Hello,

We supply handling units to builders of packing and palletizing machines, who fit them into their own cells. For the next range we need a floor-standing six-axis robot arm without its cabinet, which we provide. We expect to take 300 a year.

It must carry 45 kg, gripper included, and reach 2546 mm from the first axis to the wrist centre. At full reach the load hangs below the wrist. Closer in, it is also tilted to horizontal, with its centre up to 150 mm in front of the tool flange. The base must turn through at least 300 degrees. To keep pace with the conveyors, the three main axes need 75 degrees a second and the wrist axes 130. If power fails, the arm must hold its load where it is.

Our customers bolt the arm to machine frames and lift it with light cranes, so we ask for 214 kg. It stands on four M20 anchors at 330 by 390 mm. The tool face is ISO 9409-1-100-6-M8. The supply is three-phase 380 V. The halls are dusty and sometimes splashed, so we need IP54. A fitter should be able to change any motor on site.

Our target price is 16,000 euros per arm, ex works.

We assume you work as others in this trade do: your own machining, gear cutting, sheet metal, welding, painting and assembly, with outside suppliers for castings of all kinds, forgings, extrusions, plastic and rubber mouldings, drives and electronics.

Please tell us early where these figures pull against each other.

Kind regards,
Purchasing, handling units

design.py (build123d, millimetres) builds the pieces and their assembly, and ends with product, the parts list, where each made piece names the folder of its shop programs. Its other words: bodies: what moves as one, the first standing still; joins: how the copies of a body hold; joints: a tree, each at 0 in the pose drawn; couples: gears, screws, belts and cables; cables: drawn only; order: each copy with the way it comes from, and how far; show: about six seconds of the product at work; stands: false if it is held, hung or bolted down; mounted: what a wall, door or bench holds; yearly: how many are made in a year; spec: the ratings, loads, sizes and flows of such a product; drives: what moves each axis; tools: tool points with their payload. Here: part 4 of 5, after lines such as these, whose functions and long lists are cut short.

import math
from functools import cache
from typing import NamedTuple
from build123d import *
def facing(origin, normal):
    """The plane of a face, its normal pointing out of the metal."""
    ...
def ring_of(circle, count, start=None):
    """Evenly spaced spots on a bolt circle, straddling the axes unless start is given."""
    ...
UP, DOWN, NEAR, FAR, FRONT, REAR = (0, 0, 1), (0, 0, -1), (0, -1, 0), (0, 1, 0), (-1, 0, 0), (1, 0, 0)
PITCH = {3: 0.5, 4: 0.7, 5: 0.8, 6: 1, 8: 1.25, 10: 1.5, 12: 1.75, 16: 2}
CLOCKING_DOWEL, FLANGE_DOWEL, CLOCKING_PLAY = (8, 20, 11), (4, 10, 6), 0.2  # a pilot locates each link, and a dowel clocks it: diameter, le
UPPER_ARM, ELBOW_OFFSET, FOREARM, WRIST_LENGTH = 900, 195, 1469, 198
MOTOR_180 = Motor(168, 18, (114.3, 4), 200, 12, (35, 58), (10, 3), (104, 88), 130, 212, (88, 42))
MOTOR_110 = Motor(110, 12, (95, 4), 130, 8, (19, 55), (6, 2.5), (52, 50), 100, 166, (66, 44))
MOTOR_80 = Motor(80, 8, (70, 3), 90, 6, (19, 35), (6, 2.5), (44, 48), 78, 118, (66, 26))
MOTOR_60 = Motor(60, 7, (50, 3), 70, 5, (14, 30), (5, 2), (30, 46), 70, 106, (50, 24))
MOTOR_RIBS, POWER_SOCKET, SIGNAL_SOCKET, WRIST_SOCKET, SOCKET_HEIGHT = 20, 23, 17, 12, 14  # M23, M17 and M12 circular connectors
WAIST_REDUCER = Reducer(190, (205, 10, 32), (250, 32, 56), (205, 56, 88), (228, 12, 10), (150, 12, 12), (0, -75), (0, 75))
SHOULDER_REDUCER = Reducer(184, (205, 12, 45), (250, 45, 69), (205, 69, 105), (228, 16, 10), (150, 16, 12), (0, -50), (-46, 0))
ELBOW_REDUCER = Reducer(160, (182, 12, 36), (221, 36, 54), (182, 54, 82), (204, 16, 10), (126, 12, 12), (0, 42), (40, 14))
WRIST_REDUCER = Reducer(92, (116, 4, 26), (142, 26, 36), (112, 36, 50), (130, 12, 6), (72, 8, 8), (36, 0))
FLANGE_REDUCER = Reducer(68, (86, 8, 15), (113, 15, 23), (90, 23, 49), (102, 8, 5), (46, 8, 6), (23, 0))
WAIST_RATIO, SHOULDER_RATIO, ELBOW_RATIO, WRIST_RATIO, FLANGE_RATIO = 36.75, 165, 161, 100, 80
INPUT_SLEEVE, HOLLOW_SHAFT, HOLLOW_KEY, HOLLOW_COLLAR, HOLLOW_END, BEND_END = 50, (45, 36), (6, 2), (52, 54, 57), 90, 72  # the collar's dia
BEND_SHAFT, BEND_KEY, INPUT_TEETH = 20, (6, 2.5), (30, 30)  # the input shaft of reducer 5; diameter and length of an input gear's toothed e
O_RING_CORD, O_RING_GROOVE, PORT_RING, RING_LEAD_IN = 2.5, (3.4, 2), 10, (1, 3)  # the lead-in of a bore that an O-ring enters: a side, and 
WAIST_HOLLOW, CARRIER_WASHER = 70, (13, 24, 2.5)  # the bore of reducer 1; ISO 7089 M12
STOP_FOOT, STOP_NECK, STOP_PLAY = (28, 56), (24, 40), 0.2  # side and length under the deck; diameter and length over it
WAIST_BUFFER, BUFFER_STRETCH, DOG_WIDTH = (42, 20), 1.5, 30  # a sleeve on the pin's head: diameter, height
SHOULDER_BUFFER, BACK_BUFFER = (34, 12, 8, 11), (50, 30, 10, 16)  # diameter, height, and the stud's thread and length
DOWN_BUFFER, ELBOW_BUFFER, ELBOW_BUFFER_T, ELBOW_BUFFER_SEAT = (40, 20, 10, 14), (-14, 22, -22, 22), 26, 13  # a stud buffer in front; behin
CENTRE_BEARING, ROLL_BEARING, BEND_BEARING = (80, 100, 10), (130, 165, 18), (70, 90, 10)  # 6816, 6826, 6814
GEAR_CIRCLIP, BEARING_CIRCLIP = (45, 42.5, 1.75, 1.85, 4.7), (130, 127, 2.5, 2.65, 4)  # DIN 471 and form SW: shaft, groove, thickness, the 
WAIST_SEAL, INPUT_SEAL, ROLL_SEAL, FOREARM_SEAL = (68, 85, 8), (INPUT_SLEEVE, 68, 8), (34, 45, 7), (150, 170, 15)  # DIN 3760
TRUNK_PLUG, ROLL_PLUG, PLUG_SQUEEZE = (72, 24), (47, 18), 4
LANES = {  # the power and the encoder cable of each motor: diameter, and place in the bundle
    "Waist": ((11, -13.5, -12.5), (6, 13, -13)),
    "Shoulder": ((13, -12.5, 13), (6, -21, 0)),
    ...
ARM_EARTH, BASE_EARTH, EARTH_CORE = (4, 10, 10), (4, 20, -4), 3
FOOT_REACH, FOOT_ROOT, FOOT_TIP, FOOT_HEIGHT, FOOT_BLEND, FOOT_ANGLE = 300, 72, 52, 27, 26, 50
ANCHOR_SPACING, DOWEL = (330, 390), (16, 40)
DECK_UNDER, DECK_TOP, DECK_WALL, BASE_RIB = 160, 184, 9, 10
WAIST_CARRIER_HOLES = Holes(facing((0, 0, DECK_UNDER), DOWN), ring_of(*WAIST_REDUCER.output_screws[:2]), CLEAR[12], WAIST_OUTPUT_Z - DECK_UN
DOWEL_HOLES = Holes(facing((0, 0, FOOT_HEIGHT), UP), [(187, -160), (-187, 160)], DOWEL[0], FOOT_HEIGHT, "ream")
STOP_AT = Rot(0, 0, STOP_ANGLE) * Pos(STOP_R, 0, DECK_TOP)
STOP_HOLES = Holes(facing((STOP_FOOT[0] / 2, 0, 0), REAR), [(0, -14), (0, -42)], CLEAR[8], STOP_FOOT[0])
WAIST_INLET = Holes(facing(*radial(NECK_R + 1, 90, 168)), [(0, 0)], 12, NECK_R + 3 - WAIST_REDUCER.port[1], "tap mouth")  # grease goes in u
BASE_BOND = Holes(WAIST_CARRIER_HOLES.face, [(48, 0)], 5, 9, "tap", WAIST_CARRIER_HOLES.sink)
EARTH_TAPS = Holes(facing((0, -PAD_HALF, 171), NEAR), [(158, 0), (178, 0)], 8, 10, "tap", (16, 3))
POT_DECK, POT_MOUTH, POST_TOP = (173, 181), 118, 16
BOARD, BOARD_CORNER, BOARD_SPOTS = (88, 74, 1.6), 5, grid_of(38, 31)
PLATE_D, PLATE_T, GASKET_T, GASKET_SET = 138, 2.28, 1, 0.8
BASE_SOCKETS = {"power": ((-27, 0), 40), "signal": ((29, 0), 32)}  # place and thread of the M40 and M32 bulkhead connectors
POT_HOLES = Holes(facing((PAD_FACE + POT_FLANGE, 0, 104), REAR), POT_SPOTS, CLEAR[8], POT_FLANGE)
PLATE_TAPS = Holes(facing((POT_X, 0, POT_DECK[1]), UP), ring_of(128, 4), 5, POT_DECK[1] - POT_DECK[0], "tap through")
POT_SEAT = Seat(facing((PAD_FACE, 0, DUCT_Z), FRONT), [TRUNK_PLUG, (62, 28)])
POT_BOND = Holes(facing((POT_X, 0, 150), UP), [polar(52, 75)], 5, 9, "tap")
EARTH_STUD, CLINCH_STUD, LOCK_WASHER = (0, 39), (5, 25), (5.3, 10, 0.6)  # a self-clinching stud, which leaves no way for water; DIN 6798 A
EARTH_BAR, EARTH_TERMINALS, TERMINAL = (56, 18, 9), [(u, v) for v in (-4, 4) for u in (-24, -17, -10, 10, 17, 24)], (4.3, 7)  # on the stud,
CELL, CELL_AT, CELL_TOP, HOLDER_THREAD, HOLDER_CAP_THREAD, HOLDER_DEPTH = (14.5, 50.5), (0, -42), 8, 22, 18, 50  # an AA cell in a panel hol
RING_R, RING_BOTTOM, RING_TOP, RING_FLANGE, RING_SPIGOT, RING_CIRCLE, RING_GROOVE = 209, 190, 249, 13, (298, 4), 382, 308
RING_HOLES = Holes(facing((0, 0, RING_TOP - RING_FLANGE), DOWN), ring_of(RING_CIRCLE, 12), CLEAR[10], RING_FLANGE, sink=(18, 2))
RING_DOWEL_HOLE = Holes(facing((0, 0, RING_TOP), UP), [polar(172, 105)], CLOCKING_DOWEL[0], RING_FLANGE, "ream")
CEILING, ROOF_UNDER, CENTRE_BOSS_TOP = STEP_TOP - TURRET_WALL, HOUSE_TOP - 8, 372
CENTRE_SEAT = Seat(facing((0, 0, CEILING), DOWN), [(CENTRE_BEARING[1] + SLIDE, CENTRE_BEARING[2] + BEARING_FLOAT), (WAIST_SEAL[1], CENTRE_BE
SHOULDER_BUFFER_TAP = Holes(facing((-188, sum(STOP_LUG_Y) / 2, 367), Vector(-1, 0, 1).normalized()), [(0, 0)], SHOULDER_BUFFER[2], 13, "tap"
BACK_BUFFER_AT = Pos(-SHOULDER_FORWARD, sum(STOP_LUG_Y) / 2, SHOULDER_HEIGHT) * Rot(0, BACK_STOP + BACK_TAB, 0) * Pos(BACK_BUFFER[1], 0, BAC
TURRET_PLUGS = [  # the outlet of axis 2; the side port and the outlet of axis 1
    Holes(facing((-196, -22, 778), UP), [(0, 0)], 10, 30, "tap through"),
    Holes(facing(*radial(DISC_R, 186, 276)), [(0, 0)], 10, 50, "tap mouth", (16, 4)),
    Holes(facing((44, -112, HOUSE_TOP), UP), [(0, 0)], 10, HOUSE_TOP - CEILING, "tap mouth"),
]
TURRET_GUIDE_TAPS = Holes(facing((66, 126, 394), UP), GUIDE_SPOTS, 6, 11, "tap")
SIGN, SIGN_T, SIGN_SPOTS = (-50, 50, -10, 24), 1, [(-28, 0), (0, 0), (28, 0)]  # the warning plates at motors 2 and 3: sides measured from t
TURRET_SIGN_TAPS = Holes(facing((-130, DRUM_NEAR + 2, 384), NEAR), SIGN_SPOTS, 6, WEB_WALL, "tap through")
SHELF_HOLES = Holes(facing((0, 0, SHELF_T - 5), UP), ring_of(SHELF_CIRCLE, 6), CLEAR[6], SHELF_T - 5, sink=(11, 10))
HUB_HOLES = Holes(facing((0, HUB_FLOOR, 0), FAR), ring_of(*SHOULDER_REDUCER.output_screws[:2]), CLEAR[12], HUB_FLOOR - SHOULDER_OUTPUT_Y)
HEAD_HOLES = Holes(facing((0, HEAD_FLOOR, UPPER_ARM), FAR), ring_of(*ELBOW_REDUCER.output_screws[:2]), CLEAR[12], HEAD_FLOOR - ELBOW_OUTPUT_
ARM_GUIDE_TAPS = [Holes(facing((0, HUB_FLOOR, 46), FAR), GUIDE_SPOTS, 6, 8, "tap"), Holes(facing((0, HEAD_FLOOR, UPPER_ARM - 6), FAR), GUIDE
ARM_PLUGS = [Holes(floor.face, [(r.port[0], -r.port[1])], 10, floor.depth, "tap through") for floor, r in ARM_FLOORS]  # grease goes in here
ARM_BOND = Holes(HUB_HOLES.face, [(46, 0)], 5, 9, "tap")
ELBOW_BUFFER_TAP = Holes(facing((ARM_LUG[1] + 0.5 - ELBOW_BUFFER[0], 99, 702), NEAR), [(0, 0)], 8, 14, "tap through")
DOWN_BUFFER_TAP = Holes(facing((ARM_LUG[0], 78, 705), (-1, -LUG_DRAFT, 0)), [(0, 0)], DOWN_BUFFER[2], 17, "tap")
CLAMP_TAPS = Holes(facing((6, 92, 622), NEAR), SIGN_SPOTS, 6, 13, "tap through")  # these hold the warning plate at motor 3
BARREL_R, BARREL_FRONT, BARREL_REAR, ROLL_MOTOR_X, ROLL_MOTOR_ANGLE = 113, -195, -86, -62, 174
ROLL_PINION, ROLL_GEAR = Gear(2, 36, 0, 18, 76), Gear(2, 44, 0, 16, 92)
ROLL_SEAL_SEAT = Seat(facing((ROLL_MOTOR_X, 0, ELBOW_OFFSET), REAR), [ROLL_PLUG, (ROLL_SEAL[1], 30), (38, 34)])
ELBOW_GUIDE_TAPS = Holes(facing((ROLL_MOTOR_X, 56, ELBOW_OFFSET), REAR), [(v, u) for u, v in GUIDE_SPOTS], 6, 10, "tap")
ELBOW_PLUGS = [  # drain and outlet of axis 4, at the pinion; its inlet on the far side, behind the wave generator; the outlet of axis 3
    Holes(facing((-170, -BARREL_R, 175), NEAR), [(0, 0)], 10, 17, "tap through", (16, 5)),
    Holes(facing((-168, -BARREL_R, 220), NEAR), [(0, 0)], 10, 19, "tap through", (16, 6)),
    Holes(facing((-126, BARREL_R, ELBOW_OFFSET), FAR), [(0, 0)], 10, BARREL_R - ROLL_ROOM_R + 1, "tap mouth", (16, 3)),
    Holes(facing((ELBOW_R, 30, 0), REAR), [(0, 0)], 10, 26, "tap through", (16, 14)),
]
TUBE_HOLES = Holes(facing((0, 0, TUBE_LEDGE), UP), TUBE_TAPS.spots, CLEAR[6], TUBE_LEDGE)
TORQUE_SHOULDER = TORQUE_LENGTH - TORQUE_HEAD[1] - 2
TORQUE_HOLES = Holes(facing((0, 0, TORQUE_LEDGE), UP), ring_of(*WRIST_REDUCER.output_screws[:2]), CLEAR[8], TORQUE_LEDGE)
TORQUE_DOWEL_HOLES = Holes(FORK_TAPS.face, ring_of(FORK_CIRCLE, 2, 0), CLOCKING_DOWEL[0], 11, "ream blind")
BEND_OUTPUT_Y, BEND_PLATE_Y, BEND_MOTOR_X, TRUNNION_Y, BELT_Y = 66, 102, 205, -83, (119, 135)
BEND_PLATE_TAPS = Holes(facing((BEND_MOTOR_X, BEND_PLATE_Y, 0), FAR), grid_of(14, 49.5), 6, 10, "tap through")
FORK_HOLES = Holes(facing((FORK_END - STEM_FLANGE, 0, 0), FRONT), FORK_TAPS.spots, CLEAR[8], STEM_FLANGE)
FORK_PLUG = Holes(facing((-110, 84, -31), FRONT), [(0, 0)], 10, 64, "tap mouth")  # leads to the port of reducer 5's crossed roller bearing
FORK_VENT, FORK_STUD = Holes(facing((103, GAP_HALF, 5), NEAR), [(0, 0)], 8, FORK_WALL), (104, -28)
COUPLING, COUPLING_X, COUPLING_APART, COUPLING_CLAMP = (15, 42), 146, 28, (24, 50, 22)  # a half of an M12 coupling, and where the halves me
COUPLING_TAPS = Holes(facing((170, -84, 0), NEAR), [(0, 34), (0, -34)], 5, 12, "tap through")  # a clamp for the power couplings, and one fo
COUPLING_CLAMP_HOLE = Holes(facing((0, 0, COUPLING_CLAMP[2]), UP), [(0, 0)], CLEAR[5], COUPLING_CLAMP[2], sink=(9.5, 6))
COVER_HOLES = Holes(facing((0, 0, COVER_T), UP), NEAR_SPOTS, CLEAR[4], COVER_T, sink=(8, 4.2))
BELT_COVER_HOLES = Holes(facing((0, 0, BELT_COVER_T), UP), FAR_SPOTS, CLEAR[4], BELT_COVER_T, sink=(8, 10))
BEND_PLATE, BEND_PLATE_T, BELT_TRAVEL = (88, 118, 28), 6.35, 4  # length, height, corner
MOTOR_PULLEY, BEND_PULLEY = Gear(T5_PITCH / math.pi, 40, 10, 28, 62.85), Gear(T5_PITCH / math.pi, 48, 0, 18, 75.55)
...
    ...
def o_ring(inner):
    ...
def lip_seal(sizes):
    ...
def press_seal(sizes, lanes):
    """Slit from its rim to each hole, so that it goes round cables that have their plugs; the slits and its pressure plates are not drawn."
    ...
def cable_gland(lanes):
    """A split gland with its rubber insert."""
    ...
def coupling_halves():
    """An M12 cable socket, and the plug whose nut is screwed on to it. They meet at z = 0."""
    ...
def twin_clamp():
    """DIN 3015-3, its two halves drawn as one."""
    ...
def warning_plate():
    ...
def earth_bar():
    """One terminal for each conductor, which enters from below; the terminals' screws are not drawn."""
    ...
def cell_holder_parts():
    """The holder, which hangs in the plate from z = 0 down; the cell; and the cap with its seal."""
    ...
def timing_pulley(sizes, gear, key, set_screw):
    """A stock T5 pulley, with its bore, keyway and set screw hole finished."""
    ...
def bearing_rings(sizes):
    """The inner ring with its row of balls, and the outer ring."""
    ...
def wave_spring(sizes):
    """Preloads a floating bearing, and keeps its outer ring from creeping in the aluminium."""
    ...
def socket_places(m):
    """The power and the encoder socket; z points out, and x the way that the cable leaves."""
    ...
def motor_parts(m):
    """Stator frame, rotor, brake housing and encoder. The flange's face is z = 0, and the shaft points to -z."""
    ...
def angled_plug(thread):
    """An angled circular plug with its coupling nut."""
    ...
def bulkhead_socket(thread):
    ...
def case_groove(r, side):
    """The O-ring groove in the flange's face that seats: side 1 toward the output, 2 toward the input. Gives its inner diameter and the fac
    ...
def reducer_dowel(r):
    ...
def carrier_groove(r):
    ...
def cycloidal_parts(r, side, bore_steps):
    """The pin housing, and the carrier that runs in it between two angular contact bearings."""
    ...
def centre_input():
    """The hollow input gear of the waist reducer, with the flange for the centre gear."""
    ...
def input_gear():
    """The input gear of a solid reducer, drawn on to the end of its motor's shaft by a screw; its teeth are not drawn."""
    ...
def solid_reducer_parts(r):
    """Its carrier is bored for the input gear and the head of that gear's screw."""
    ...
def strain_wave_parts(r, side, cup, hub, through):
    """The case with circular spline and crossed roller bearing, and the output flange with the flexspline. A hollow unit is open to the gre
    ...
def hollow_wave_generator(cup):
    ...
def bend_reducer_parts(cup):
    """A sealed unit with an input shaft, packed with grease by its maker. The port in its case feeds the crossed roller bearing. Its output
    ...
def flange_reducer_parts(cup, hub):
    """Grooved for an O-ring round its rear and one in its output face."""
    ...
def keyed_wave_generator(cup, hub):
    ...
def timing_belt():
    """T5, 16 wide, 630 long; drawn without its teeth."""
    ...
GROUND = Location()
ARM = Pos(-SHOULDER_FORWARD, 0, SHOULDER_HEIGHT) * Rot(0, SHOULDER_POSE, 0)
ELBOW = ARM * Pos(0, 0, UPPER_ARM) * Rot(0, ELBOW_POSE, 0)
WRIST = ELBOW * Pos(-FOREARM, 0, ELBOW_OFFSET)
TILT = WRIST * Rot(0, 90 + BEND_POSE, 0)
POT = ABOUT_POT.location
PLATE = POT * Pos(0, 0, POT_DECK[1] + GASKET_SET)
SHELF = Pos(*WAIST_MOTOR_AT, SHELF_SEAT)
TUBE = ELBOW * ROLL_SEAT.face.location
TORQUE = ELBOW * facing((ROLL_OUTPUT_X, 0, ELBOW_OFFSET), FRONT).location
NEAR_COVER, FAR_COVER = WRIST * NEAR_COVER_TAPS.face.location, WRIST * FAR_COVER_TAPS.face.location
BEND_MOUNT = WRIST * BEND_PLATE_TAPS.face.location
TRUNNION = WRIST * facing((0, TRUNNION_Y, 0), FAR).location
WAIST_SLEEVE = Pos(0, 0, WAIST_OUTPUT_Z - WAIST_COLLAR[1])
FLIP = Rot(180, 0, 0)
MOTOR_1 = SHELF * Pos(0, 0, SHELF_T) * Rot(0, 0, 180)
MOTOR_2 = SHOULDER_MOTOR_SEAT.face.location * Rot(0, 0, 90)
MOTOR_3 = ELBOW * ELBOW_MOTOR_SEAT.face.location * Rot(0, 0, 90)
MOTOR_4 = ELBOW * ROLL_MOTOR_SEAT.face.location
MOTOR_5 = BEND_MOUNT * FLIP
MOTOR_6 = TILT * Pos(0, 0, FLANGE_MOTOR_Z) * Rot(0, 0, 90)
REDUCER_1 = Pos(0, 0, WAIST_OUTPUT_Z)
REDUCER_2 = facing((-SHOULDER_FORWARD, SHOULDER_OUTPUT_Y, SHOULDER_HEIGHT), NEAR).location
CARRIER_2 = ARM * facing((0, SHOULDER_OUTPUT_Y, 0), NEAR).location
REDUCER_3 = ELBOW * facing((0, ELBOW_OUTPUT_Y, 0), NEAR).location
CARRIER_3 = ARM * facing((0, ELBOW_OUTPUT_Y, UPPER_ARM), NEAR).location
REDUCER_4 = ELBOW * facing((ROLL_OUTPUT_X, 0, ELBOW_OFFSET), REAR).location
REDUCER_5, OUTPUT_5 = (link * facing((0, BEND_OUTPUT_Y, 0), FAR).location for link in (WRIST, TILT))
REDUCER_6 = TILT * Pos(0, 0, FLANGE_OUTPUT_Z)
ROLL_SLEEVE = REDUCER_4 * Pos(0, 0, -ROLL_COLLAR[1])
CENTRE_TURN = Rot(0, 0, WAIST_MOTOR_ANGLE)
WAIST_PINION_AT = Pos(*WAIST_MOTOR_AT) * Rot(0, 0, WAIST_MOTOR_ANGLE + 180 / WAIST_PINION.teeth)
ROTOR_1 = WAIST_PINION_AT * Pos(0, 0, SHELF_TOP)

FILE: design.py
GENERATOR_4 = REDUCER_4 * Rot(0, 0, ROLL_MOTOR_ANGLE)
ROLL_GEAR_AT = GENERATOR_4 * Pos(0, 0, HOLLOW_COLLAR[2] + ROLL_GEAR_WIDTH) * FLIP
ROTOR_4 = MOTOR_4 * Rot(0, 0, ROLL_MOTOR_ANGLE + 180 / ROLL_PINION.teeth)
ROLL_PINION_AT = ROTOR_4 * Pos(0, 0, -MOTOR_110.shaft[1] - ROLL_PINION_FLOOR)
BEND_PULLEY_AT = REDUCER_5 * Pos(0, 0, BELT_Y[0] - 1 - BEND_OUTPUT_Y)
MOTOR_PULLEY_AT = BEND_MOUNT * Pos(0, 0, BELT_Y[0] - 1 - MOTOR_PULLEY.low - BEND_PLATE_Y)
GUIDES = [TURRET_GUIDE_TAPS.face.location, *(ARM * taps.face.location for taps in ARM_GUIDE_TAPS), ELBOW * ELBOW_GUIDE_TAPS.face.location * Rot(0, 0, -90)]
MOTORS = {"Waist": (MOTOR_180, MOTOR_1), "Shoulder": (MOTOR_180, MOTOR_2), "Elbow": (MOTOR_180, MOTOR_3), "Roll": (MOTOR_110, MOTOR_4), "Bend": (MOTOR_80, MOTOR_5), "Flange": (MOTOR_60, MOTOR_6)}
PLUGGED = list(MOTORS.values())[:4]
CLAMPS = [WRIST * place for place in places(COUPLING_TAPS)]
COUPLINGS = {  # z points from the harness's socket to the motor's plug
    f"{axis} {name}": clamp * facing((COUPLING_X - COUPLING_TAPS.face.origin.X, side * outward * COUPLING_APART / 2, COUPLING_CLAMP[2] / 2), FRONT).location
    for axis, outward in (("Bend", 1), ("Flange", -1))
    for name, clamp, side in zip(("power", "encoder"), CLAMPS, (1, -1))
}
HOLDER = PLATE * Pos(*CELL_AT, PLATE_T)
OUTPUTS = {"Waist": (WAIST_REDUCER, REDUCER_1), "Shoulder": (SHOULDER_REDUCER, CARRIER_2), "Elbow": (ELBOW_REDUCER, CARRIER_3), "Roll": (WRIST_REDUCER, REDUCER_4), "Bend": (WRIST_REDUCER, OUTPUT_5), "Flange": (FLANGE_REDUCER, REDUCER_6)}
*OUTPUT_DOWELS, FLANGE_DOWEL_AT = (output * Pos(*r.dowel, TILT_DOWEL_PROUD if axis == "Bend" else reducer_dowel(r)[2]) * FLIP for axis, (r, output) in OUTPUTS.items())


def through_gland(body, guide, against):
    """The harness's two stations at a guide."""
    rows = [(body, guide * GUIDE_EYE_AT.location, (0, 0, z), DOWN if against else UP) for z in (GUIDE_T - GLAND_THREAD - 1, GUIDE_T + GLAND[2] + 1)]
    return rows[::-1] if against else rows


def through_seal(body, frame, start, length):
    """The harness's two stations at a press seal that reaches from start along the frame's z."""
    return [(body, frame, (0, 0, z), UP) for z in (start, start + length)]


# The harness is clamped on both sides of each joint, so that its slack stays there. Its torsion cables bear 180 degrees a metre: a coil in the base leaves axis 1
# a free length of 1 m, and axis 4 has 1.2 m from the roll seal to the couplings' clamps. Stations: body, frame, point, direction
TRUNK = {
    "pot seal": through_seal("base", POT_SEAT.face.location, -TRUNK_PLUG[1], TRUNK_PLUG[1]),
    "base": [
        ("base", GROUND, (116, -54, 62), (-1, -1, -0.2)),
        ("base", GROUND, (0, -116, 46), FRONT),
        ("base", GROUND, (-116, 0, 46), FAR),
        ("base", GROUND, (-10, 112, 46), REAR),
        ("base", GROUND, (64, 36, 52), (0, -1, 0.2)),
        ("base", GROUND, (20, -14, 100), (-1, 0.1, 1)),
        ("base", GROUND, (0, 0, DECK_UNDER + 6), UP),
    ],
    "waist seal": through_seal("turret", GROUND, CENTRE_BOSS_TOP - TRUNK_PLUG[1], TRUNK_PLUG[1]),
    "turret": [("turret", GROUND, (24, 58, 432), (0.7, 1, 0))],
    "gland 1": through_gland("turret", GUIDES[0], False),
    "shoulder loop": [("turret", GROUND, (30, 250, 446), (-0.8, 1, 0.4)), ("turret", GROUND, (-84, 286, 530), (-1, 0, 0.7)), ("upper arm", ARM, (0, 200, -52), NEAR)],
    "gland 2": through_gland("upper arm", GUIDES[1], True),
    "upper arm": [("upper arm", ARM, (0, 128, 400), UP), ("upper arm", ARM, (-8, 164, 760), (0, 0.1, 1))],
    "gland 3": through_gland("upper arm", GUIDES[2], True),
    "elbow loop": [("upper arm", ARM, (0, 228, UPPER_ARM + 40), FAR), ("elbow", ELBOW, (-4, 286, 120), UP), ("elbow", ELBOW, (-22, 204, ELBOW_OFFSET), NEAR)],
    "gland 4": through_gland("elbow", GUIDES[3], True),
    "elbow": [("elbow", ELBOW, (ROLL_MOTOR_X + GUIDE_HEIGHT, GUIDE_HEIGHT, ELBOW_OFFSET), NEAR)],
    "roll seal": through_seal("elbow", ELBOW * ROLL_SEAL_SEAT.face.location * FLIP, 0, ROLL_PLUG[1]),
    "roll sleeve": [("elbow", TORQUE, (0, 0, 20), UP)],
    "fork": [("forearm", WRIST, (640, 0, -28), FRONT), ("forearm", WRIST, (380, 0, 0), FRONT)],
}


def trunk_frames():
    """The body and the frame of each station: z along the bundle, which does not twist on its way."""
    side, last, frames = Vector(FAR), Vector(FRONT), {}
    for name, rows in TRUNK.items():
        for body, frame, point, direction in rows:
            heading = ((frame * Pos(*direction)).position - frame.position).normalized()
            if (bend := last.cross(heading)).length > 1e-6:
                side = side.rotate(Axis((0, 0, 0), bend), last.get_angle(heading))
            frames.setdefault(name, []).append((body, Plane((frame * Pos(*point)).position, x_dir=side, z_dir=heading).location))
            last = heading
    return frames


STATIONS = trunk_frames()
GLANDS = [STATIONS["gland 1"][1][1] * Pos(0, 0, -GLAND[2] - 1)] + [STATIONS[f"gland {k}"][0][1] * Pos(0, 0, GLAND[2] + 1) * Rot(0, 180, 0) for k in (2, 3, 4)]


def lanes_from(axis):
    """The cables of a motor, and of all beyond it."""
    return [lane for lanes in list(LANES.values())[list(LANES).index(axis):] for lane in lanes]


# Press seals: station, sizes, cables, and the piece in whose bore it is pressed
PRESS_SEALS = {
    "Pot cable seal": ("pot seal", TRUNK_PLUG, [*lanes_from("Waist"), ARM_EARTH, BASE_EARTH], "Cable pot"),
    "Waist cable seal": ("waist seal", TRUNK_PLUG, [*lanes_from("Waist"), ARM_EARTH], "Turret"),
    "Roll cable seal": ("roll seal", ROLL_PLUG, lanes_from("Bend"), "Elbow housing"),
}


def on(link, holes, height=None):
    return [link * place for place in places(holes, height)]


def on_motor(m, at):
    return [at * Pos(u, v, m.flange) for u, v in ring_of(m.circle, 4)]


def on_case(r, at, side):
    """Screws through a reducer's flange, their heads on side 1 (the output's) or 2."""
    return [at * Pos(u, v, r.flange[side]) * (FLIP if side == 1 else Rot()) for u, v in ring_of(*r.case_screws[:2])]


def in_groove(at, z, way):
    """An O-ring on the floor of a groove that is sunk into a face at z."""
    return at * Pos(0, 0, z + way * (O_RING_GROOVE[1] - O_RING_CORD / 2))


# Hardened washers, which keep the carrier screws' heads from sinking into the aluminium: body, places
WASHERS = {
    "Waist carrier washer": ("base", on(GROUND, WAIST_CARRIER_HOLES)),
    "Shoulder carrier washer": ("upper arm", on(ARM, HUB_HOLES)),
    "Elbow carrier washer": ("upper arm", on(ARM, HEAD_HOLES)),
}

# Serrated washers, which bite through the paint at each earth point: body, places
UNDER_PLATE, EARTH_NUT = PLATE * Pos(*EARTH_STUD) * FLIP, 4.7
UNDER_BAR = PLATE * Pos(*EARTH_STUD, -LOCK_WASHER[2] - EARTH_NUT - EARTH_BAR[2])
BONDS = [*on(GROUND, POT_BOND), *on(GROUND, BASE_BOND), *on(ARM, ARM_BOND)]
LOCK_WASHERS = {
    "Stud washer": ("base", [UNDER_PLATE, UNDER_BAR * FLIP]),
    "Bond washer": ("base", BONDS[:2]),
    "Arm bond washer": ("upper arm", BONDS[2:]),
}


def washer_sizes(name):
    return (CARRIER_WASHER, WASHERS[name][1]) if name in WASHERS else (LOCK_WASHER, LOCK_WASHERS[name][1])


def over(name):
    (_, _, thickness), spots = washer_sizes(name)
    return [place * Pos(0, 0, thickness) for place in spots]


# Cap screws, class 12.9: body, thread, length, places. All but the earth and bond screws have thread lock, which also seals those that reach a grease room.
# The carrier screws take 55 kN each: at a friction of 0.15, axis 2's sixteen pass 9900 N m, against the brake's 7100
SCREWS = {
    "Pot screw": ("base", 8, 25, on(GROUND, POT_HOLES)),
    "Earth screw": ("base", 8, 8, on(GROUND, EARTH_TAPS)),
    "Stop screw": ("base", 8, 40, on(STOP_AT, STOP_HOLES)),
    "Board screw": ("base", 3, 8, [POT * Pos(u, v, POST_TOP + BOARD[2]) for u, v in BOARD_SPOTS]),
    "Plate screw": ("base", 5, 10, [PLATE * Pos(u, v, PLATE_T) for u, v in PLATE_TAPS.spots]),
    "Bond screw": ("base", 5, 8, over("Bond washer")),
    "Waist carrier screw": ("base", 12, 35, over("Waist carrier washer")),
    "Waist case screw": ("turret", 10, 40, on_case(WAIST_REDUCER, REDUCER_1, 2)),
    "Ring screw": ("turret", 10, 30, on(GROUND, RING_HOLES)),
    "Centre gear screw": ("centre gear", 6, 16, on(CENTRE_TURN, GEAR_HOLES)),
    "Shelf screw": ("turret", 6, 20, on(SHELF, SHELF_HOLES)),
    "Waist motor screw": ("turret", 12, 35, on_motor(MOTOR_180, MOTOR_1)),
    "Pinion screw": ("waist rotor", 12, 45, [WAIST_PINION_AT * Pos(0, 0, PINION_SCREW_SEAT) * FLIP]),
    "Shoulder gear screw": ("shoulder rotor", 12, 55, [MOTOR_2 * Pos(0, 0, -MOTOR_180.shaft[1] - INPUT_TEETH[1]) * FLIP]),
    "Elbow gear screw": ("elbow rotor", 12, 55, [MOTOR_3 * Pos(0, 0, -MOTOR_180.shaft[1] - INPUT_TEETH[1]) * FLIP]),
    "Roll pinion screw": ("roll rotor", 6, 20, [ROLL_PINION_AT * FLIP]),
    "Shoulder motor screw": ("turret", 12, 35, on_motor(MOTOR_180, MOTOR_2)),

    "Shoulder case screw": ("turret", 10, 40, on_case(SHOULDER_REDUCER, REDUCER_2, 1)),
    "Turret guide screw": ("turret", 6, 10, on(GROUND, TURRET_GUIDE_TAPS, GUIDE_T)),
    "Turret sign screw": ("turret", 6, 8, on(GROUND, TURRET_SIGN_TAPS, SIGN_T)),
    "Shoulder carrier screw": ("upper arm", 12, 35, over("Shoulder carrier washer")),
    "Elbow carrier screw": ("upper arm", 12, 35, over("Elbow carrier washer")),
    "Arm guide screw": ("upper arm", 6, 8, [place for taps in ARM_GUIDE_TAPS for place in on(ARM, taps, GUIDE_T)]),
    "Arm sign screw": ("upper arm", 6, 8, on(ARM, CLAMP_TAPS, SIGN_T)),
    "Arm bond screw": ("upper arm", 5, 8, over("Arm bond washer")),
    "Buffer screw": ("upper arm", 8, 25, on(ARM, ELBOW_BUFFER_TAP, ELBOW_BUFFER_SEAT)),
    "Elbow motor screw": ("elbow", 12, 35, on_motor(MOTOR_180, MOTOR_3)),
    "Elbow case screw": ("elbow", 10, 35, on_case(ELBOW_REDUCER, REDUCER_3, 1)),
    "Roll motor screw": ("elbow", 8, 25, on_motor(MOTOR_110, MOTOR_4)),
    "Roll case screw": ("elbow", 6, 20, on_case(WRIST_REDUCER, REDUCER_4, 1)),
    "Elbow guide screw": ("elbow", 6, 10, on(ELBOW, ELBOW_GUIDE_TAPS, GUIDE_T)),
    "Tube screw": ("elbow", 6, 25, on(TUBE, TUBE_HOLES)),
    "Torque tube screw": ("forearm", 8, 25, on(TORQUE, TORQUE_HOLES)),
    "Fork screw": ("forearm", 8, 40, on(WRIST, FORK_HOLES)),
    "Bend case screw": ("forearm", 6, 20, on_case(WRIST_REDUCER, REDUCER_5, 2)),
    "Bend motor screw": ("forearm", 6, 14, on_motor(MOTOR_80, MOTOR_5)),
    "Motor plate screw": ("forearm", 6, 16, on(WRIST, BEND_PLATE_TAPS, BEND_PLATE_T)),
    "Trunnion screw": ("forearm", 6, 16, on(TRUNNION, TRUNNION_HOLES)),
    "Clamp screw": ("forearm", 5, 25, [on(clamp, COUPLING_CLAMP_HOLE)[0] for clamp in CLAMPS]),
    "Wrist cover screw": ("forearm", 4, 12, on(NEAR_COVER * Pos(0, 0, GASKET_SET), COVER_HOLES)),
    "Belt cover screw": ("forearm", 4, 20, on(FAR_COVER * Pos(0, 0, GASKET_SET), BELT_COVER_HOLES)),
    "Tilt screw": ("wrist", 8, 25, on(TILT, TILT_HOLES)),
    "Flange motor screw": ("wrist", 5, 16, on_motor(MOTOR_60, MOTOR_6)),
    "Nose screw": ("wrist", 5, 30, on(TILT, NOSE_HOLES)),
    "Wave generator screw": ("flange rotor", 5, 16, [MOTOR_6 * Pos(0, 0, -MOTOR_60.shaft[1] - GENERATOR_WALL) * FLIP]),
    "Cap screw": ("wrist", 5, 25, on(TILT, CAP_HOLES)),
    "Flange screw": ("flange", 6, 16, on(TILT, FLANGE_HOLES)),
}
PAINTED_OVER = ("Wrist cover screw", "Belt cover screw", "Pot screw", "Fork screw")
PLATED = ("Turret sign screw", "Arm sign screw", "Waist motor screw", "Shoulder motor screw", "Elbow motor screw", "Roll motor screw", "Shoulder carrier screw", "Elbow carrier screw", "Arm guide screw", "Stop screw", "Bond screw", "Arm bond screw")  # zinc flake
SET_SCREWS = [
    wheel * holes.face.location * Pos(0, 0, 6 - holes.depth)
    for wheel, holes in ((ROLL_GEAR_AT, ROLL_GEAR_SET), (MOTOR_PULLEY_AT, MOTOR_PULLEY_SET), (BEND_PULLEY_AT, BEND_PULLEY_SET))
]
GREASE_PLUGS = [on(link, holes)[0] for link, plugs in ((GROUND, TURRET_PLUGS), (ELBOW, ELBOW_PLUGS), (ARM, ARM_PLUGS), (WRIST, [FORK_PLUG])) for holes in plugs]
NOSE_PLUG = on(TILT, NOSE_INLET, -0.5)[0]

# O-rings: body, bore, place. The shelf, the flanges of motors 1 and 4 and the fork are set on flange sealant, which is not drawn
O_RINGS = {
    "Waist sleeve O-ring": ("base", WAIST_SLEEVE_FLOOR, WAIST_SLEEVE * Pos(0, 0, SLEEVE_GROOVE + O_RING_GROOVE[0] / 2)),
    "Waist carrier O-ring": ("base", carrier_groove(WAIST_REDUCER), in_groove(REDUCER_1, 0, 1)),
    "Waist port O-ring": ("base", PORT_RING, in_groove(REDUCER_1 * Pos(*WAIST_REDUCER.port), 0, 1)),
    "Waist case O-ring": ("turret", case_groove(WAIST_REDUCER, 1)[0], in_groove(REDUCER_1, WAIST_REDUCER.flange[1], 1)),
    "Waist ring O-ring": ("turret", RING_GROOVE, in_groove(GROUND, RING_TOP, -1)),
    "Shoulder case O-ring": ("turret", case_groove(SHOULDER_REDUCER, 2)[0], in_groove(REDUCER_2, SHOULDER_REDUCER.flange[2], -1)),
    "Shoulder carrier O-ring": ("upper arm", carrier_groove(SHOULDER_REDUCER), in_groove(CARRIER_2, 0, 1)),
    "Elbow carrier O-ring": ("upper arm", carrier_groove(ELBOW_REDUCER), in_groove(CARRIER_3, 0, 1)),
    "Shoulder port O-ring": ("upper arm", PORT_RING, in_groove(CARRIER_2 * Pos(*SHOULDER_REDUCER.port), 0, 1)),
    "Elbow port O-ring": ("upper arm", PORT_RING, in_groove(CARRIER_3 * Pos(*ELBOW_REDUCER.port), 0, 1)),
    "Elbow case O-ring": ("elbow", case_groove(ELBOW_REDUCER, 2)[0], in_groove(REDUCER_3, ELBOW_REDUCER.flange[2], -1)),
    "Roll case O-ring": ("elbow", case_groove(WRIST_REDUCER, 2)[0], in_groove(REDUCER_4, WRIST_REDUCER.flange[2], -1)),
    "Roll sleeve O-ring": ("forearm", ROLL_SLEEVE_FLOOR, ROLL_SLEEVE * Pos(0, 0, SLEEVE_GROOVE + O_RING_GROOVE[0] / 2)),
    "Flange motor O-ring": ("wrist", FLANGE_MOTOR_RING, in_groove(TILT, FLANGE_MOTOR_Z, -1)),
    "Flange case O-ring": ("wrist", FLANGE_CASE_RING[0], REDUCER_6 * Pos(0, 0, FLANGE_CASE_RING[1] + O_RING_GROOVE[0] / 2)),
    "Flange output O-ring": ("flange", FLANGE_OUTPUT_RING, in_groove(REDUCER_6, 0, 1)),
}


def screws(name):
    _, d, length, spots = SCREWS[name]
    return [place * cap_screw(d, length) for place in spots]


def washers(name):
    sizes, spots = washer_sizes(name)
    return [place * washer(*sizes) for place in spots]


def round_cables(name):
    station, sizes, lanes, _ = PRESS_SEALS[name]
    return STATIONS[station][0][1] * press_seal(sizes, lanes)


def sealed(name):
    _, inner, place = O_RINGS[name]
    return place * o_ring(inner)


if __name__ == "__main__":
    large, medium, small, smallest = (motor_parts(m) for m in (MOTOR_180, MOTOR_110, MOTOR_80, MOTOR_60))
    waist_reducer = cycloidal_parts(WAIST_REDUCER, 1, [(WAIST_HOLLOW + 2 * RING_LEAD_IN[0], 0), (WAIST_HOLLOW, RING_LEAD_IN[1], 61.9), (90.1, 61.9, WAIST_REDUCER.rear[2])])
    shoulder_reducer, elbow_reducer = solid_reducer_parts(SHOULDER_REDUCER), solid_reducer_parts(ELBOW_REDUCER)
    roll_reducer, bend_reducer = strain_wave_parts(WRIST_REDUCER, 2, 82, *HOLLOW_SHAFT), bend_reducer_parts(82)
    flange_reducer = flange_reducer_parts(62, 26)
    centre_bearing, roll_bearing, bend_bearing = (bearing_rings(sizes) for sizes in (CENTRE_BEARING, ROLL_BEARING, BEND_BEARING))
    power_plug, encoder_plug, input_shaft, input_seal = angled_plug(POWER_SOCKET), angled_plug(SIGNAL_SOCKET), input_gear(), lip_seal(INPUT_SEAL)
    guide, gland, grub, plug, pin, clocking_pin = make_cable_guide(), cable_gland([*lanes_from("Elbow"), ARM_EARTH]), set_screw(5), grease_plug(), dowel(*DOWEL), dowel(*CLOCKING_DOWEL[:2])
    clamp, coupling, battery = twin_clamp(), coupling_halves(), cell_holder_parts()
    (power_at, power_thread), (signal_at, signal_thread) = BASE_SOCKETS.values()
    assembly = Compound(children=[
        GROUND * make_base(),  # Base-1
        *[place * pin for place in on(GROUND, DOWEL_HOLES, -FOOT_HEIGHT)],  # Dowel
        STOP_AT * make_stop_pin(),  # Stop pin-1
        STOP_AT * Pos(0, 0, STOP_NECK[1] - WAIST_BUFFER[1]) * washer(STOP_NECK[0] - BUFFER_STRETCH, *WAIST_BUFFER),  # Waist buffer-1
        on(GROUND, WAIST_INLET, -1.5)[0] * headless_plug(),  # Inlet plug-1
        WAIST_SLEEVE * make_waist_sleeve(),  # Waist sleeve-1
        GROUND * make_cable_pot(),  # Cable pot-1
        POT * Pos(0, 0, POST_TOP) * make_encoder_board(),  # Encoder board-1
        POT * Pos(0, 0, POT_DECK[1]) * make_pot_gasket(),  # Pot gasket-1
        PLATE * make_connector_plate(),  # Connector plate-1
        PLATE * Pos(*power_at, PLATE_T) * bulkhead_socket(power_thread),  # Power socket-1
        PLATE * Pos(*power_at, -5) * hex_nut(power_thread, power_thread + 6, 5),  # Power socket nut-1
        PLATE * Pos(*signal_at, PLATE_T) * bulkhead_socket(signal_thread),  # Signal socket-1
        PLATE * Pos(*signal_at, -5) * hex_nut(signal_thread, signal_thread + 6, 5),  # Signal socket nut-1
        *[place * hex_nut(5, 8, EARTH_NUT) for place in over("Stud washer")],  # Earth nut
        UNDER_PLATE * Pos(0, 0, -PLATE_T) * clinch_stud(*CLINCH_STUD),  # Earth stud-1
        UNDER_BAR * earth_bar(),  # Earth bar-1
        HOLDER * battery[0],  # Cell holder-1
        PLATE * Pos(*CELL_AT, -4) * hex_nut(HOLDER_THREAD, HOLDER_THREAD + 4, 4),  # Cell holder nut-1
        HOLDER * battery[1],  # Backup cell-1
        HOLDER * battery[2],  # Cell cap-1
        REDUCER_1 * waist_reducer[0],  # Waist reducer case-1
        REDUCER_1 * waist_reducer[1],  # Waist reducer carrier-1
        REDUCER_1 * CENTRE_TURN * centre_input(),  # Waist reducer input-1
        CENTRE_TURN * make_centre_gear(),  # Centre gear-1
        Pos(0, 0, CEILING) * centre_bearing[0],  # Centre bearing inner-1
        Pos(0, 0, CEILING) * centre_bearing[1],  # Centre bearing outer-1
        Pos(0, 0, CEILING + CENTRE_BEARING[2]) * wave_spring(CENTRE_BEARING),  # Centre bearing spring-1
        CENTRE_SEAT.face.location * Pos(0, 0, -CENTRE_SEAT.steps[1][1]) * lip_seal(WAIST_SEAL),  # Waist seal-1
        GROUND * make_waist_ring(),  # Waist ring-1
        on(GROUND, RING_DOWEL_HOLE, -CLOCKING_DOWEL[2])[0] * clocking_pin,  # Ring dowel-1
        GROUND * make_turret(),  # Turret-1
        SHELF * make_motor_shelf(),  # Motor shelf-1
        MOTOR_1 * large[0],  # Waist motor stator-1
        ROTOR_1 * large[1],  # Waist motor rotor-1
        MOTOR_1 * large[2],  # Waist motor brake-1
        MOTOR_1 * large[3],  # Waist motor encoder-1
        WAIST_PINION_AT * make_waist_pinion(),  # Waist pinion-1
        MOTOR_2 * large[0],  # Shoulder motor stator-1
        MOTOR_2 * large[1],  # Shoulder motor rotor-1
        MOTOR_2 * large[2],  # Shoulder motor brake-1
        MOTOR_2 * large[3],  # Shoulder motor encoder-1
        MOTOR_2 * input_shaft,  # Shoulder reducer input-1
        REDUCER_2 * shoulder_reducer[0],  # Shoulder reducer case-1
        CARRIER_2 * shoulder_reducer[1],  # Shoulder reducer carrier-1
        *[motor * Pos(0, 0, -6) * FLIP * input_seal for motor in (MOTOR_2, MOTOR_3)],  # Input seal
        on(GROUND, SHOULDER_BUFFER_TAP)[0] * stud_buffer(*SHOULDER_BUFFER),  # Shoulder buffer-1
        BACK_BUFFER_AT * stud_buffer(*BACK_BUFFER),  # Back buffer-1
        ARM * make_upper_arm(),  # Upper arm-1
        on(ARM, ELBOW_BUFFER_TAP)[0] * block_buffer(),  # Elbow buffer-1
        on(ARM, DOWN_BUFFER_TAP)[0] * stud_buffer(*DOWN_BUFFER),  # Down buffer-1
        ELBOW * make_elbow_housing(),  # Elbow housing-1
        MOTOR_3 * large[0],  # Elbow motor stator-1
        MOTOR_3 * large[1],  # Elbow motor rotor-1
        MOTOR_3 * large[2],  # Elbow motor brake-1
        MOTOR_3 * large[3],  # Elbow motor encoder-1
        MOTOR_3 * input_shaft,  # Elbow reducer input-1
        REDUCER_3 * elbow_reducer[0],  # Elbow reducer case-1
        CARRIER_3 * elbow_reducer[1],  # Elbow reducer carrier-1
        MOTOR_4 * medium[0],  # Roll motor stator-1
        ROTOR_4 * medium[1],  # Roll motor rotor-1
        MOTOR_4 * medium[2],  # Roll motor brake-1
        MOTOR_4 * medium[3],  # Roll motor encoder-1
        ROLL_PINION_AT * make_roll_pinion(),  # Roll pinion-1
        ROLL_GEAR_AT * make_roll_gear(),  # Roll gear-1
        ROLL_GEAR_AT * FLIP * circlip(GEAR_CIRCLIP),  # Roll gear circlip-1
        REDUCER_4 * roll_reducer[0],  # Roll reducer case-1
        REDUCER_4 * roll_reducer[1],  # Roll reducer flexspline-1
        GENERATOR_4 * hollow_wave_generator(82),  # Roll reducer wave generator-1
        ELBOW * ROLL_SEAL_SEAT.face.location * FLIP * Pos(0, 0, ROLL_SEAL_SEAT.steps[1][1] - ROLL_SEAL[2]) * lip_seal(ROLL_SEAL),  # Roll seal-1
        ROLL_SLEEVE * make_roll_sleeve(),  # Roll sleeve-1
        TUBE * make_rear_tube(),  # Rear tube-1
        TORQUE * make_torque_tube(),  # Torque tube-1
        TORQUE * Pos(0, 0, TORQUE_SHOULDER - ROLL_BEARING[2]) * roll_bearing[0],  # Roll bearing inner-1
        TORQUE * Pos(0, 0, TORQUE_SHOULDER - ROLL_BEARING[2]) * roll_bearing[1],  # Roll bearing outer-1
        TORQUE * Pos(0, 0, TORQUE_SHOULDER - ROLL_BEARING[2]) * FLIP * plain_circlip(BEARING_CIRCLIP),  # Roll bearing circlip-1
        TUBE * Pos(0, 0, TUBE_SEAL_FLOOR) * lip_seal(FOREARM_SEAL),  # Forearm seal-1
        *[place * clocking_pin for place in on(TORQUE, TORQUE_DOWEL_HOLES, 0.5 - TORQUE_DOWEL_HOLES.depth)],  # Fork dowel
        WRIST * make_fork(),  # Fork-1
        on(WRIST, FORK_VENT)[0] * vent(),  # Wrist vent-1
        *[place * clamp for place in CLAMPS],  # Coupling clamp
        COUPLINGS["Bend power"] * coupling[0],  # Bend power socket-1
        COUPLINGS["Bend power"] * coupling[1],  # Bend power plug-1
        COUPLINGS["Bend encoder"] * coupling[0],  # Bend encoder socket-1
        COUPLINGS["Bend encoder"] * coupling[1],  # Bend encoder plug-1
        COUPLINGS["Flange power"] * coupling[0],  # Flange power socket-1
        COUPLINGS["Flange power"] * coupling[1],  # Flange power plug-1
        COUPLINGS["Flange encoder"] * coupling[0],  # Flange encoder socket-1
        COUPLINGS["Flange encoder"] * coupling[1],  # Flange encoder plug-1
        REDUCER_5 * bend_reducer[0],  # Bend reducer case-1
        OUTPUT_5 * bend_reducer[1],  # Bend reducer flexspline-1
        REDUCER_5 * bend_reducer[2],  # Bend reducer wave generator-1
        BEND_PULLEY_AT * timing_pulley(BEND_PULLEY_TURNED, BEND_PULLEY, BEND_KEY, BEND_PULLEY_SET),  # Bend pulley-1
        BEND_MOUNT * make_motor_plate(),  # Motor plate-1
        MOTOR_5 * small[0],  # Bend motor stator-1
        MOTOR_5 * small[1],  # Bend motor rotor-1
        MOTOR_5 * small[2],  # Bend motor brake-1
        MOTOR_5 * small[3],  # Bend motor encoder-1
        MOTOR_PULLEY_AT * timing_pulley(MOTOR_PULLEY_TURNED, MOTOR_PULLEY, MOTOR_80.key, MOTOR_PULLEY_SET),  # Motor pulley-1
        WRIST * timing_belt(),  # Timing belt-1
        FAR_COVER * make_belt_gasket(),  # Belt gasket-1
        FAR_COVER * Pos(0, 0, GASKET_SET) * make_belt_cover(),  # Belt cover-1
        NEAR_COVER * make_wrist_gasket(),  # Wrist gasket-1
        NEAR_COVER * Pos(0, 0, GASKET_SET) * make_wrist_cover(),  # Wrist cover-1
        TRUNNION * make_trunnion(),  # Trunnion-1
        TRUNNION * Pos(0, 0, TRUNNION_JOURNAL) * bend_bearing[0],  # Bend bearing inner-1
        TRUNNION * Pos(0, 0, TRUNNION_JOURNAL) * bend_bearing[1],  # Bend bearing outer-1
        TRUNNION * Pos(0, 0, TRUNNION_JOURNAL + BEND_BEARING[2]) * wave_spring(BEND_BEARING),  # Bend bearing spring-1
        TILT * make_tilt_housing(),  # Tilt housing-1
        TILT * make_nose_ring(),  # Nose ring-1
        MOTOR_6 * smallest[0],  # Flange motor stator-1
        MOTOR_6 * smallest[1],  # Flange motor rotor-1
        MOTOR_6 * smallest[2],  # Flange motor brake-1
        MOTOR_6 * smallest[3],  # Flange motor encoder-1
        REDUCER_6 * flange_reducer[0],  # Flange reducer case-1
        REDUCER_6 * flange_reducer[1],  # Flange reducer flexspline-1
        REDUCER_6 * Rot(0, 0, 90) * keyed_wave_generator(62, 26),  # Flange reducer wave generator-1
        TILT * NOSE_HOLES.face.location * make_nose_gasket(),  # Nose gasket-1
        TILT * make_nose_cap(),  # Nose cap-1
        TILT * make_tool_flange(),  # Tool flange-1
        NOSE_PLUG * set_screw(NOSE_INLET.d),  # Nose plug-1
        on(TILT, FLANGE_OUTLET, -0.5)[0] * headless_plug(),  # Flange plug-1
        *[at * socket_places(m)[0] * power_plug for m, at in PLUGGED],  # Power plug
        *[at * socket_places(m)[1] * encoder_plug for m, at in PLUGGED],  # Encoder plug
        *[place * warning_plate() for place in (TURRET_SIGN_TAPS.face.location, ARM * CLAMP_TAPS.face.location)],  # Warning plate
        *[place * guide for place in GUIDES],  # Cable guide
        *[place * gland for place in GLANDS],  # Cable gland
        *[place * Pos(0, 0, -GUIDE_T - GLAND_NUT) * hex_nut(*GLAND[:2], GLAND_NUT) for place in GLANDS],  # Gland nut
        round_cables("Pot cable seal"),  # Pot cable seal-1
        round_cables("Waist cable seal"),  # Waist cable seal-1
        round_cables("Roll cable seal"),  # Roll cable seal-1
        *[place * clocking_pin for place in OUTPUT_DOWELS],  # Output dowel
        FLANGE_DOWEL_AT * dowel(*FLANGE_DOWEL[:2]),  # Flange dowel-1
        *[place * grub for place in SET_SCREWS],  # Set screw
        *[place * plug for place in GREASE_PLUGS],  # Grease plug
        *washers("Waist carrier washer"),  # Waist carrier washer
        *washers("Shoulder carrier washer"),  # Shoulder carrier washer
        *washers("Elbow carrier washer"),  # Elbow carrier washer
        *washers("Stud washer"),  # Stud washer
        *washers("Bond washer"),  # Bond washer
        *washers("Arm bond washer"),  # Arm bond washer
        sealed("Waist sleeve O-ring"),  # Waist sleeve O-ring-1
        sealed("Waist carrier O-ring"),  # Waist carrier O-ring-1
        sealed("Waist case O-ring"),  # Waist case O-ring-1
        sealed("Waist ring O-ring"),  # Waist ring O-ring-1
        sealed("Shoulder case O-ring"),  # Shoulder case O-ring-1
        sealed("Shoulder carrier O-ring"),  # Shoulder carrier O-ring-1
        sealed("Elbow carrier O-ring"),  # Elbow carrier O-ring-1
        sealed("Elbow case O-ring"),  # Elbow case O-ring-1
        sealed("Roll case O-ring"),  # Roll case O-ring-1
        sealed("Roll sleeve O-ring"),  # Roll sleeve O-ring-1
        sealed("Waist port O-ring"),  # Waist port O-ring-1
        sealed("Shoulder port O-ring"),  # Shoulder port O-ring-1
        sealed("Elbow port O-ring"),  # Elbow port O-ring-1
        sealed("Flange motor O-ring"),  # Flange motor O-ring-1
        sealed("Flange case O-ring"),  # Flange case O-ring-1
        sealed("Flange output O-ring"),  # Flange output O-ring-1
        *screws("Pot screw"),  # Pot screw
        *screws("Earth screw"),  # Earth screw
        *screws("Stop screw"),  # Stop screw
        *screws("Board screw"),  # Board screw
        *screws("Plate screw"),  # Plate screw
        *screws("Waist carrier screw"),  # Waist carrier screw
        *screws("Waist case screw"),  # Waist case screw
        *screws("Bond screw"),  # Bond screw
        *screws("Arm bond screw"),  # Arm bond screw
        *screws("Pinion screw"),  # Pinion screw
        *screws("Shoulder gear screw"),  # Shoulder gear screw
        *screws("Elbow gear screw"),  # Elbow gear screw
        *screws("Roll pinion screw"),  # Roll pinion screw
        *screws("Clamp screw"),  # Clamp screw
        *screws("Ring screw"),  # Ring screw
        *screws("Centre gear screw"),  # Centre gear screw
        *screws("Shelf screw"),  # Shelf screw
        *screws("Waist motor screw"),  # Waist motor screw

        *screws("Shoulder motor screw"),  # Shoulder motor screw
        *screws("Shoulder case screw"),  # Shoulder case screw
        *screws("Turret guide screw"),  # Turret guide screw
        *screws("Shoulder carrier screw"),  # Shoulder carrier screw
        *screws("Elbow carrier screw"),  # Elbow carrier screw
        *screws("Arm guide screw"),  # Arm guide screw
        *screws("Turret sign screw"),  # Turret sign screw
        *screws("Arm sign screw"),  # Arm sign screw
        *screws("Buffer screw"),  # Buffer screw
        *screws("Elbow motor screw"),  # Elbow motor screw
        *screws("Elbow case screw"),  # Elbow case screw
        *screws("Roll motor screw"),  # Roll motor screw
        *screws("Roll case screw"),  # Roll case screw
        *screws("Elbow guide screw"),  # Elbow guide screw
        *screws("Tube screw"),  # Tube screw
        *screws("Torque tube screw"),  # Torque tube screw
        *screws("Fork screw"),  # Fork screw
        *screws("Bend case screw"),  # Bend case screw
        *screws("Bend motor screw"),  # Bend motor screw
        *screws("Motor plate screw"),  # Motor plate screw
        *screws("Trunnion screw"),  # Trunnion screw
        *screws("Wrist cover screw"),  # Wrist cover screw
        *screws("Belt cover screw"),  # Belt cover screw
        *screws("Tilt screw"),  # Tilt screw
        *screws("Flange motor screw"),  # Flange motor screw
        *screws("Nose screw"),  # Nose screw
        *screws("Wave generator screw"),  # Wave generator screw
        *screws("Cap screw"),  # Cap screw
        *screws("Flange screw"),  # Flange screw
    ])


# The product


def at(frame, *point):
    return [round(v, 3) for v in (frame * Pos(*point or (0, 0, 0))).position]


def way(frame, vector=UP):
    return [round(v, 6) for v in ((frame * Pos(*vector)).position - frame.position).normalized()]


def copies(*names):
    """All copies of the named screws, washers and motors; other names stand for their first copy, unless numbered."""
    found = []
    for name in names:
        if name in (listed := SCREWS | WASHERS | LOCK_WASHERS):
            found += [f"{name}-{k + 1}" for k in range(len(listed[name][-1]))]
        elif name.endswith(" motor") and name[0] != "@":
            found += [f"{name} {part}-1" for part in MOTOR_PARTS]
        else:
            found.append(name if name[-1].isdigit() or name[0] == "@" else f"{name}-1")
    return found


def thread(d, start, end, male=False, pitch=None):
    return {"male": male, "d": d, "pitch": pitch or PITCH[d], "from": list(start), "to": list(end)}


RED, BLACK, STEEL = "#dc2a14 paint", "#1b1b1c paint", "blackened steel"
CAST, BAR, GEAR_STEEL, RUBBER = "aluminium A356", "aluminium 6061-T6", "case-hardening steel 16MnCr5", "rubber NBR"
MADE = {
    "Base": (CAST, RED), "Cable pot": (CAST, RED), "Waist ring": (CAST, RED), "Turret": (CAST, RED), "Upper arm": (CAST, RED), "Elbow housing": (CAST, RED),
    "Rear tube": (CAST, RED), "Torque tube": (CAST, "aluminium"), "Fork": (CAST, RED), "Belt cover": (CAST, RED), "Tilt housing": (CAST, RED),
    "Motor shelf": (BAR, RED), "Wrist cover": (BAR, RED), "Nose ring": (BAR, RED), "Nose cap": (BAR, RED), "Trunnion": (BAR, "aluminium"),
    "Waist sleeve": (BAR, "aluminium"), "Roll sleeve": (BAR, "aluminium"), "Stop pin": ("structural steel S355", "zinc steel"),
    "Centre gear": (GEAR_STEEL, "steel"), "Waist pinion": (GEAR_STEEL, "steel"), "Roll gear": (GEAR_STEEL, "steel"), "Roll pinion": (GEAR_STEEL, "steel"),
    "Tool flange": ("steel C45", "nickel"), "Motor plate": ("mild steel S235", "zinc steel"), "Connector plate": ("steel DC01", RED), "Cable guide": ("steel DC01", "zinc steel"),
    "Wrist gasket": (RUBBER, "#8c1a10 rubber"), "Belt gasket": (RUBBER, "#8c1a10 rubber"), "Pot gasket": (RUBBER, "black rubber"), "Nose gasket": (RUBBER, "black rubber"),
    "Encoder board": ("FR4", "green plastic"),
}
MOTOR_PARTS = {"stator": 0.56, "rotor": 0.24, "brake": 0.17, "encoder": 0.03}  # shares of a motor's mass
MOTOR_RATINGS = {
    "Waist": ("2 kW, 9.55 N m, 2000 rpm (3000 at most), 180 frame", 20, 14600),
    "Shoulder": ("4 kW, 19.1 N m, 2000 rpm (3000 at most), 180 frame", 43, 18700),
    "Elbow": ("2 kW, 9.55 N m, 2000 rpm (3000 at most), 180 frame", 20, 14600),
    "Roll": ("750 W, 2.4 N m, 3000 rpm (5000 at most), 110 frame", 4, 4800),
    "Bend": ("750 W, 2.4 N m, 3000 rpm (5000 at most), 80 frame", 3.2, 3000),
    "Flange": ("400 W, 1.27 N m, 3000 rpm (5000 at most), 60 frame", 1.5, 1700),
}
REDUCER_RATINGS = {
    "Waist": (WAIST_REDUCER, f"hollow cycloidal reducer size 120C, ratio {WAIST_RATIO}, rated 1176 N m, with main bearings", {"case": 6500, "carrier": 13000, "input": 1900}),
    "Shoulder": (SHOULDER_REDUCER, f"cycloidal reducer size 55, ratio {SHOULDER_RATIO}, rated 2450 N m, with main bearings", {"case": 8000, "carrier": 18000, "input": 550}),
    "Elbow": (ELBOW_REDUCER, f"cycloidal reducer size 125N, ratio {ELBOW_RATIO}, rated 1225 N m, with main bearings", {"case": 4400, "carrier": 9500, "input": 550}),
    "Roll": (WRIST_REDUCER, f"hollow strain wave reducer size 32, ratio {WRIST_RATIO}, with crossed roller bearing", {"case": 1900, "flexspline": 800, "wave generator": 450}),
    "Bend": (WRIST_REDUCER, f"sealed, grease-packed strain wave reducer size 32, ratio {WRIST_RATIO}, with input shaft and crossed roller bearing", {"case": 1900, "flexspline": 850, "wave generator": 450}),
    "Flange": (FLANGE_REDUCER, f"strain wave reducer size 25, ratio {FLANGE_RATIO}, with crossed roller bearing", {"case": 950, "flexspline": 370, "wave generator": 180}),
}


def bought(name, material, finish, grams, threads=()):
    return {"bought": name, "material": material, "finish": finish, "grams": round(grams, 1 if grams < 1 else None), **({"threads": list(threads)} if threads else {})}
